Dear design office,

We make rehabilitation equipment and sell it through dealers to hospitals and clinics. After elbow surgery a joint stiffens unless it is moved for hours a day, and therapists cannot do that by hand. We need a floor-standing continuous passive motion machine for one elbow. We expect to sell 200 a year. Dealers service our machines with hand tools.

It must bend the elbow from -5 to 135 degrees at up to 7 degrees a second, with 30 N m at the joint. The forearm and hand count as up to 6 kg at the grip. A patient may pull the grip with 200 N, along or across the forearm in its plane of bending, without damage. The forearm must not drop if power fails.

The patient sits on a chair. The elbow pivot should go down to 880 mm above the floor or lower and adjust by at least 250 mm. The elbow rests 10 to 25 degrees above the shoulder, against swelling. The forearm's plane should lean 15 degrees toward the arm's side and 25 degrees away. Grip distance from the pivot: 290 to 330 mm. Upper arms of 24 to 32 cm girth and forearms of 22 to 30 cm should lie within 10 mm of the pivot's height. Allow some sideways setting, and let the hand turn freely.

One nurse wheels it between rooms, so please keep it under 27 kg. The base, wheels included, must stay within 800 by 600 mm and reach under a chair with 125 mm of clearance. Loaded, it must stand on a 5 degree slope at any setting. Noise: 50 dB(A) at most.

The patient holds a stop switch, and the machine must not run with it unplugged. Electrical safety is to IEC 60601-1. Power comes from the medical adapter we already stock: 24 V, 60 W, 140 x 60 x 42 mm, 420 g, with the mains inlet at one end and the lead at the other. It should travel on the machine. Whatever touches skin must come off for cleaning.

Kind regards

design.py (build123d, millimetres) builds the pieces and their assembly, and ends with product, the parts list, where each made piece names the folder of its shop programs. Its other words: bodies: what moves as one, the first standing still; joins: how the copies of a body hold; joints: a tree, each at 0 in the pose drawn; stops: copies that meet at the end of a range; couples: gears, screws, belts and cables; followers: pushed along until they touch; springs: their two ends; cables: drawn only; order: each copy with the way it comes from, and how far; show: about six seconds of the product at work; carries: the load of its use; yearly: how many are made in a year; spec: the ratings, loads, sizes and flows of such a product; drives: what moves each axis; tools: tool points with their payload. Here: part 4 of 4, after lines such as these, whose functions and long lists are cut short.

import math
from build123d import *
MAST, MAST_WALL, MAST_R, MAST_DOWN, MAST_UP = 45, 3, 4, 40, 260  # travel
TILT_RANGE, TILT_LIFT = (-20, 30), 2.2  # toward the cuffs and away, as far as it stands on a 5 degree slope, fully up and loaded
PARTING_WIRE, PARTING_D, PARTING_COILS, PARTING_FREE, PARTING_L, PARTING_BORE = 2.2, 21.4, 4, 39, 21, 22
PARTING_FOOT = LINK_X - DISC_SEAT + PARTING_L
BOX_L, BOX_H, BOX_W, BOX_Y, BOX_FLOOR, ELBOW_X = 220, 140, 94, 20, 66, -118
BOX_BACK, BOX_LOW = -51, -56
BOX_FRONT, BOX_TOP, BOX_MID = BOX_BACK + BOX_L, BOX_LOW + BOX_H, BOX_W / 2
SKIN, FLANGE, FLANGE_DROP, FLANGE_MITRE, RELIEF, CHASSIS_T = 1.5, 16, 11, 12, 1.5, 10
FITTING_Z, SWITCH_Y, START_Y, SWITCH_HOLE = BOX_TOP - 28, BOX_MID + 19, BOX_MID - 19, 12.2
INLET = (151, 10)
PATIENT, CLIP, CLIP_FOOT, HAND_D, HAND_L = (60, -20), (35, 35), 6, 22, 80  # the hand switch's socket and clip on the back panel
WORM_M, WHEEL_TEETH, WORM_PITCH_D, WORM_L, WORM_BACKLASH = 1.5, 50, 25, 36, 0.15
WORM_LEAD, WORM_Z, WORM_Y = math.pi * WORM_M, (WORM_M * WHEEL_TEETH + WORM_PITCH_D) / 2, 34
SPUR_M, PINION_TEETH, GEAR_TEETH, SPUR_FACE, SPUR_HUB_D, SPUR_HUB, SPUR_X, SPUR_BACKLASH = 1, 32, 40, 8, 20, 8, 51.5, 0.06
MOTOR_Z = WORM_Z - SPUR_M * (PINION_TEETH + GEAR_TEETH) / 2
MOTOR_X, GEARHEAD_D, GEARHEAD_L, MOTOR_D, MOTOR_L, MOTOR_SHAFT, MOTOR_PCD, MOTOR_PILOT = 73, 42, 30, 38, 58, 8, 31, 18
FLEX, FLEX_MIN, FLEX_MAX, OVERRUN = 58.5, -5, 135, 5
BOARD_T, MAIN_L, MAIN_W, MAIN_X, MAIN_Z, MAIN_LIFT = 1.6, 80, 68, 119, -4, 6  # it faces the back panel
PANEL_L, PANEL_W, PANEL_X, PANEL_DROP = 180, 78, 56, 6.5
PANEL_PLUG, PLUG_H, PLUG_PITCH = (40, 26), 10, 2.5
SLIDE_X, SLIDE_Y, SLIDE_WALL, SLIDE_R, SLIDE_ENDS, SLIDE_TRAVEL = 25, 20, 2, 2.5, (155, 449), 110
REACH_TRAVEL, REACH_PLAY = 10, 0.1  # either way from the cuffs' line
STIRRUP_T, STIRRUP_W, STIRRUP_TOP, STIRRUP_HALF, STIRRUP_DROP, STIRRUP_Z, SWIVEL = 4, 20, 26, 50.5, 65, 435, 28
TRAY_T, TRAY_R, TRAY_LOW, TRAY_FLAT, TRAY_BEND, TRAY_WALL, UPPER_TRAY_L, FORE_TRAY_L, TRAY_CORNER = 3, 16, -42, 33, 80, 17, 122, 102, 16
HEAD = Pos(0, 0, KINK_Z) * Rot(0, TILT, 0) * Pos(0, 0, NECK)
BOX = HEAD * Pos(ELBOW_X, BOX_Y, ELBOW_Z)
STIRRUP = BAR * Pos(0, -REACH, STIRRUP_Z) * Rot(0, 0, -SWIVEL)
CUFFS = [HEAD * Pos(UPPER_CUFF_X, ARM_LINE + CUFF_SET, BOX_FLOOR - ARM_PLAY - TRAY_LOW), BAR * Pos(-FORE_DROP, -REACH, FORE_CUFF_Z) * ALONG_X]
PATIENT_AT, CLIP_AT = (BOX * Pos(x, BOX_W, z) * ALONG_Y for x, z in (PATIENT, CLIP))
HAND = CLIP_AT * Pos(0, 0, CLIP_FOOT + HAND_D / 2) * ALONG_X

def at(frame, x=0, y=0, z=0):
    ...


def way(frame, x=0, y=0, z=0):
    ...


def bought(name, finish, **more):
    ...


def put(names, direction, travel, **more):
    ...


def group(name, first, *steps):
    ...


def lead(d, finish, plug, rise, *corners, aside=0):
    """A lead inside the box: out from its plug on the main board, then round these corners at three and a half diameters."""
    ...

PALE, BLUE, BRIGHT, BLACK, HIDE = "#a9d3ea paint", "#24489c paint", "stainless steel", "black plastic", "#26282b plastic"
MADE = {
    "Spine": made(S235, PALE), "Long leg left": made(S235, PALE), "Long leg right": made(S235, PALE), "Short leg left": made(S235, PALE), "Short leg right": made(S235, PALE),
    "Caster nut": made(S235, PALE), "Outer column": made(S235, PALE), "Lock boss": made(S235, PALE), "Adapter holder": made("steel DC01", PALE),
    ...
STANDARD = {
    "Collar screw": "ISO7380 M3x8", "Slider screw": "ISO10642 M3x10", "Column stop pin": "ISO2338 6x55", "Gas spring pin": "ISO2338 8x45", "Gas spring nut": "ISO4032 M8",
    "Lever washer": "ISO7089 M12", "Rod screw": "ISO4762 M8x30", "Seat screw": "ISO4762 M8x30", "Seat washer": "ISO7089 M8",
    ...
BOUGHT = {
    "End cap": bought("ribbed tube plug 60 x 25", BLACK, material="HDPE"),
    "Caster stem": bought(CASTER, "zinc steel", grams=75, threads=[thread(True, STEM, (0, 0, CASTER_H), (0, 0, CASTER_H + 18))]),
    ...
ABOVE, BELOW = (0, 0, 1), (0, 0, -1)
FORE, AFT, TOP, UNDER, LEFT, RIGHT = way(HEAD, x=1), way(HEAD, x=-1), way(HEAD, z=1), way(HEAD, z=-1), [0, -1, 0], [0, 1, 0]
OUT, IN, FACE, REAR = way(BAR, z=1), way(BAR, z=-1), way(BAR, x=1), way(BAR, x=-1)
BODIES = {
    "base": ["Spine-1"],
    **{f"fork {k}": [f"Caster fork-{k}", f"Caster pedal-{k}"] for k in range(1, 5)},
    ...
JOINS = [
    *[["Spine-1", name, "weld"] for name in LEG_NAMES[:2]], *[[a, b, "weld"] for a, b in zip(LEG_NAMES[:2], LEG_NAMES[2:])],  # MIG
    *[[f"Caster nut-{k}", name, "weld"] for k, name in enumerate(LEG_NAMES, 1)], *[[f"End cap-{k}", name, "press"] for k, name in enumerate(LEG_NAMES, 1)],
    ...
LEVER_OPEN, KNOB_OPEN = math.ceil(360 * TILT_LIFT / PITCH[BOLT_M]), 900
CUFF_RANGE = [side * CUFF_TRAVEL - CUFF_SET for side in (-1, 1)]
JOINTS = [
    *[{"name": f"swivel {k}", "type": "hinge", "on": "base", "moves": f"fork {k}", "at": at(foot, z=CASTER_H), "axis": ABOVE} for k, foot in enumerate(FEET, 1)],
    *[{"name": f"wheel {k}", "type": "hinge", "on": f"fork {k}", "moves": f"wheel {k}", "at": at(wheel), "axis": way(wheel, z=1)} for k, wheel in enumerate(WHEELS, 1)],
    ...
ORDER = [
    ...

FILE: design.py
    group("handle", "Stirrup-1", put("Swivel hub-1", OUT, 10), put("Swivel bush-1", OUT, 12), put("Swivel bush-2", IN, 12), put("Grip slide-1", OUT, 28),
          put("Swivel washer-1", IN, 10), put("Swivel screw-1", IN, 18),
          group("hand grip", "Grip core-1", put("Grip-1", way(STIRRUP, y=1), 105)), put("@hand grip", IN, 40),
          put("Grip screw-1", way(STIRRUP, y=1), 20), put("Grip screw-2", way(STIRRUP, y=-1), 20)),
    put("@handle", LEFT, 60), put("Grip knob-1", IN, 15),
    put("Power adapter-1", ABOVE, 120), put("Power plug-1", UNDER, 12), put("Hand switch-1", FORE, 65), put("Patient plug-1", RIGHT, 12),
]

# Rails: 24 V 2.5 A from the class II adapter, through the power socket, the latching stop switch and fuse F1 (2 A) on the main board; 5 V 0.15 A from its regulator.
# Mains ends in the adapter, and both sockets are insulated from the box, so no metal is live or needs an earth; the mains cord is left off
# Gearmotor, 24 V, 1 A at the rated torque, limited to 1.25 A: H-bridge U3, "motor" plug, 2 x 0.34 mm2. No brake: the worm locks itself.
# Its own line holds a contact of safety relay K1, shunt R2, which reads the torque, and both limit switches, normally closed, "limits" plug, 2 x 0.34 mm2 each; a diode across each lets it back off.
# Stop switch: in the 24 V line ahead of everything, "switch" plug, 2 x 0.34 mm2.
# Hand switch, normally closed: in K1's coil circuit, "patient" plug, 2 cores. Start switch, normally open: across K1's holding contact, "start" plug, 2 cores.
# Pressed or unplugged, the hand switch stops the motor in three ways: K1 drops, gate U6 shuts both inputs of the bridge, and the controller reads it on INT0 and ends the session.
# K1 also drops when the controller stops pulsing watchdog U5, and stays off until the start switch is pressed. No capacitor lies behind its contact, which closes without current.
# At each start the controller pulses the bridge before it lets K1 pull in: current in the shunt means a stuck contact, and it sounds the buzzer and does not run.
# Angle sensor, 5 V 1 mA: ADC0, pulled down so that a broken lead reads out of range, "sensor" plug, 3 cores.
# Display board with LCD and six keys, 5 V 60 mA: I2C and a key ladder on ADC2, "display" plug, 5 cores. No fan.
# The adapter's lead is 570 long, and still slack with the column fully up
LOOP = [((-8, -55, 521), (0, 0, 1)), ((-29, -55, 546), (-0.85, 0.1, 0.5)), ((-84, -51, 566), (-0.95, 0.1, 0.25)), ((-149, -42, 574), (-0.95, 0.05, 0.3)), ((-183, -41, 598), (0, 0, 1)),
        ((-135, -50, 627), (1, -0.15, 0.1)), ((-74, -60, 625), (0.95, -0.05, -0.25)), ((-16, -63, 606), (0.95, 0.05, -0.3)), ((18, -55, 597), (0.7, 0.7, 0.05)), ((35, -30, 622), (0.25, 0.65, 0.7)),
        ((41, 14, 654), (0.05, 0.8, 0.6))]
MOTOR_TAG, PANEL_LEAD = MOTOR_X + GEARHEAD_L + MOTOR_L + 2.5, (PANEL_X + PANEL_PLUG[0], BOX_MID + PANEL_PLUG[1])
SPIRAL_R, SPIRAL_PITCH, SPIRAL_TURNS = 12, 4, 15  # the hand switch's lead
SPIRAL = [PATIENT_AT * Pos(-SPIRAL_R - SPIRAL_PITCH * k / 4, -SPIRAL_R, 30) * Rot(90 * k, 0, 0) * Pos(0, 0, SPIRAL_R) for k in range(4 * SPIRAL_TURNS + 1)]
CABLES = [
    {"d": 4.5, "finish": "black rubber", "through": [*[["base" if k < 5 else "column", p, w] for k, (p, w) in enumerate(LOOP)], ["head", at(BOX, *INLET, BOX_LOW - 27), TOP]]},
    {"d": 3, "finish": "black rubber", "through": [["head", at(PATIENT_AT, z=27), RIGHT], *[["head", at(turn), way(turn, x=-0.05, y=-1)] for turn in SPIRAL],
                                                   ["head", at(HAND, -6, 15, -HAND_L / 2 - 28), way(HAND, 0.4, -1, 0)], ["head", at(HAND, z=-HAND_L / 2 - 12), FORE]]},
    lead(2.2, "red plastic", "inlet", 9, (145, 85.6, 45), (145, INLET[1], 45), (*INLET, 0), (*INLET, BOX_LOW + 13)),
    lead(2.2, "red plastic", "switch", 9, (132, 85.6, FITTING_Z), (132, SWITCH_Y, FITTING_Z), (BOX_FRONT - 23, SWITCH_Y, FITTING_Z)),
    lead(2.2, "blue plastic", "motor", 9, (119, 85.6, 41), (119, 46, 41), (MOTOR_TAG, WORM_Y, 41), (MOTOR_TAG, WORM_Y, MOTOR_Z + 13.5)),
    lead(2, "green plastic", "start", 12, (138.5, 88.6, 0), (138.5, 88.6, 62), (138.5, 50, 62), (138.5, START_Y, FITTING_Z), (BOX_FRONT - 23, START_Y, FITTING_Z)),
    lead(2, "yellow plastic", "patient", 9, (118, 85.6, -42), (80, 80, -42), (PATIENT[0], 70, -38), (PATIENT[0], 70, PATIENT[1]), (PATIENT[0], BOX_W - 13, PATIENT[1])),
    lead(2, "grey plastic", "sensor", 10, (0, 86.6, -33), (0, 86.6, -16.5)),
    lead(2.2, "white plastic", "limits", 9, (90, 85.6, 14), (60, 82, 4), (25, 76, -30), (25, 64, -30), aside=PLUG_PITCH),
    lead(2.2, "white plastic", "limits", 9, (70, 85.6, 20), (35, 81, -10), (20, 81, -38), (-25, 77, -36), (-25, 64, -30.5), aside=-PLUG_PITCH),
    lead(3, "grey plastic", "display", 13, (PANEL_LEAD[0] + 4, 89.6, 30), (*PANEL_LEAD, 48), (*PANEL_LEAD, BOX_TOP - SKIN - PANEL_DROP - BOARD_T - PLUG_H)),
]

product = {
    "name": "Elbow joint CPM rehabilitation device",
    "yearly": 200,
    "pieces": {**{name: {"folder": name.lower().replace(" ", "_"), **piece} for name, piece in MADE.items()}, **{name: bought(size, BLUE if name == "Root screw" else "zinc steel") if size.startswith("ISO7380") else {"bought": size} for name, size in STANDARD.items()}, **BOUGHT},
    "bodies": BODIES,
    "joins": JOINS,
    "joints": JOINTS,
    "stops": [
        {"joint": "height", "at": -MAST_DOWN, "between": ["Slider-1", "Spine-1"]}, {"joint": "height", "at": MAST_UP, "between": ["Column stop pin-1", "Collar-1"]},
        *[{"joint": "tilt.turn", "at": end, "between": ["Tilt link-1", "Tilt stop screw-1"]} for end in TILT_RANGE],
        *[{"joint": "cuff offset", "at": end, "between": ["Cuff arm tab-1", "Cuff knob-1"]} for end in CUFF_RANGE],
        *[{"joint": "bar length", "at": end, "between": ["Inner bar-1", "Bar stop screw-1"]} for end in (-SLIDE_TRAVEL, 0)],
        *[{"joint": "grip offset", "at": end, "between": ["Grip slide-1", "Grip knob-1"]} for end in (-REACH_TRAVEL, REACH_TRAVEL)],
    ],
    "couples": [
        {"follows": "worm", "drive": "elbow", "ratio": -WHEEL_TEETH, "between": ["Worm-1", "Worm wheel-1"]},
        {"follows": "rotor", "drive": "worm", "ratio": -GEAR_TEETH / PINION_TEETH, "between": ["Pinion-1", "Spur gear-1"]},
    ],
    "followers": [{"joint": f"limit {k}", "between": [f"Limit plunger-{k}", "Stop cam-1"], "toward": -1} for k in (1, 2)],
    "springs": [{"copy": "Parting spring-1", "from": ["column", at(HEAD, PARTING_FOOT)], "to": ["head", at(HEAD, PARTING_FOOT - PARTING_L)]}],
    # The gearhead gives 1.4 N m at 1 A and 1.8 at the current limit, x 1.25 x 50, at 97% in the spur pair and 36% in the worm; 3000 rpm over 2500
    "drives": [{"joint": "elbow", "by": ["Gearmotor-1", "Gearmotor shaft-1"], "rated": 30, "peak": 38, "speed": 7}],
    "tools": [{"on": "Grip-1", "at": at(STIRRUP, z=-STIRRUP_DROP), "payload_kg": 6}],
    "carries": [{"on": ["Cushion-1"], "newtons": 60}],
    "cables": CABLES,
    "order": ORDER,
    "show": [
        {"move": {"bar knob": KNOB_OPEN, "height": 130}, "seconds": 0.8}, {"move": {"bar length": -50, "grip swivel": SWIVEL}, "seconds": 0.6},
        {"move": {"bar knob": 0, "lever": LEVER_OPEN, "tilt.slide": TILT_LIFT}, "seconds": 0.6}, {"move": {"tilt.turn": 20}, "seconds": 0.6}, {"move": {"lever": 0, "tilt.slide": 0}, "seconds": 0.6},
        {"move": {"elbow": FLEX_MIN - FLEX}, "seconds": 1.2}, {"move": {"elbow": FLEX_MAX - FLEX}, "seconds": 2}, {"move": {"elbow": 0}, "seconds": 1.2},
    ],
    "spec": {"grams": 24000, "volts": 24, "watts": 60, "loads": [
        {"joint": "elbow", "newton_metres": 30},
        *[{"on": "Grip-1", "newtons": 200, "way": pull, "at": at(STIRRUP, z=-STIRRUP_DROP)} for pull in (IN, REAR)],  # a patient's full pull, along and across the bar
        # The drive's peak torque at each cuff, through its cushion and through its straps
        *[{"on": name, "newtons": newtons, "way": way(cuff, z=side), "at": at(cuff, z=TRAY_LOW + TRAY_T)}
          for name, newtons, cuff in zip(("Upper tray-1", "Forearm tray-1"), (420, 260), CUFFS) for side in (-1, 1)],
    ]},
}
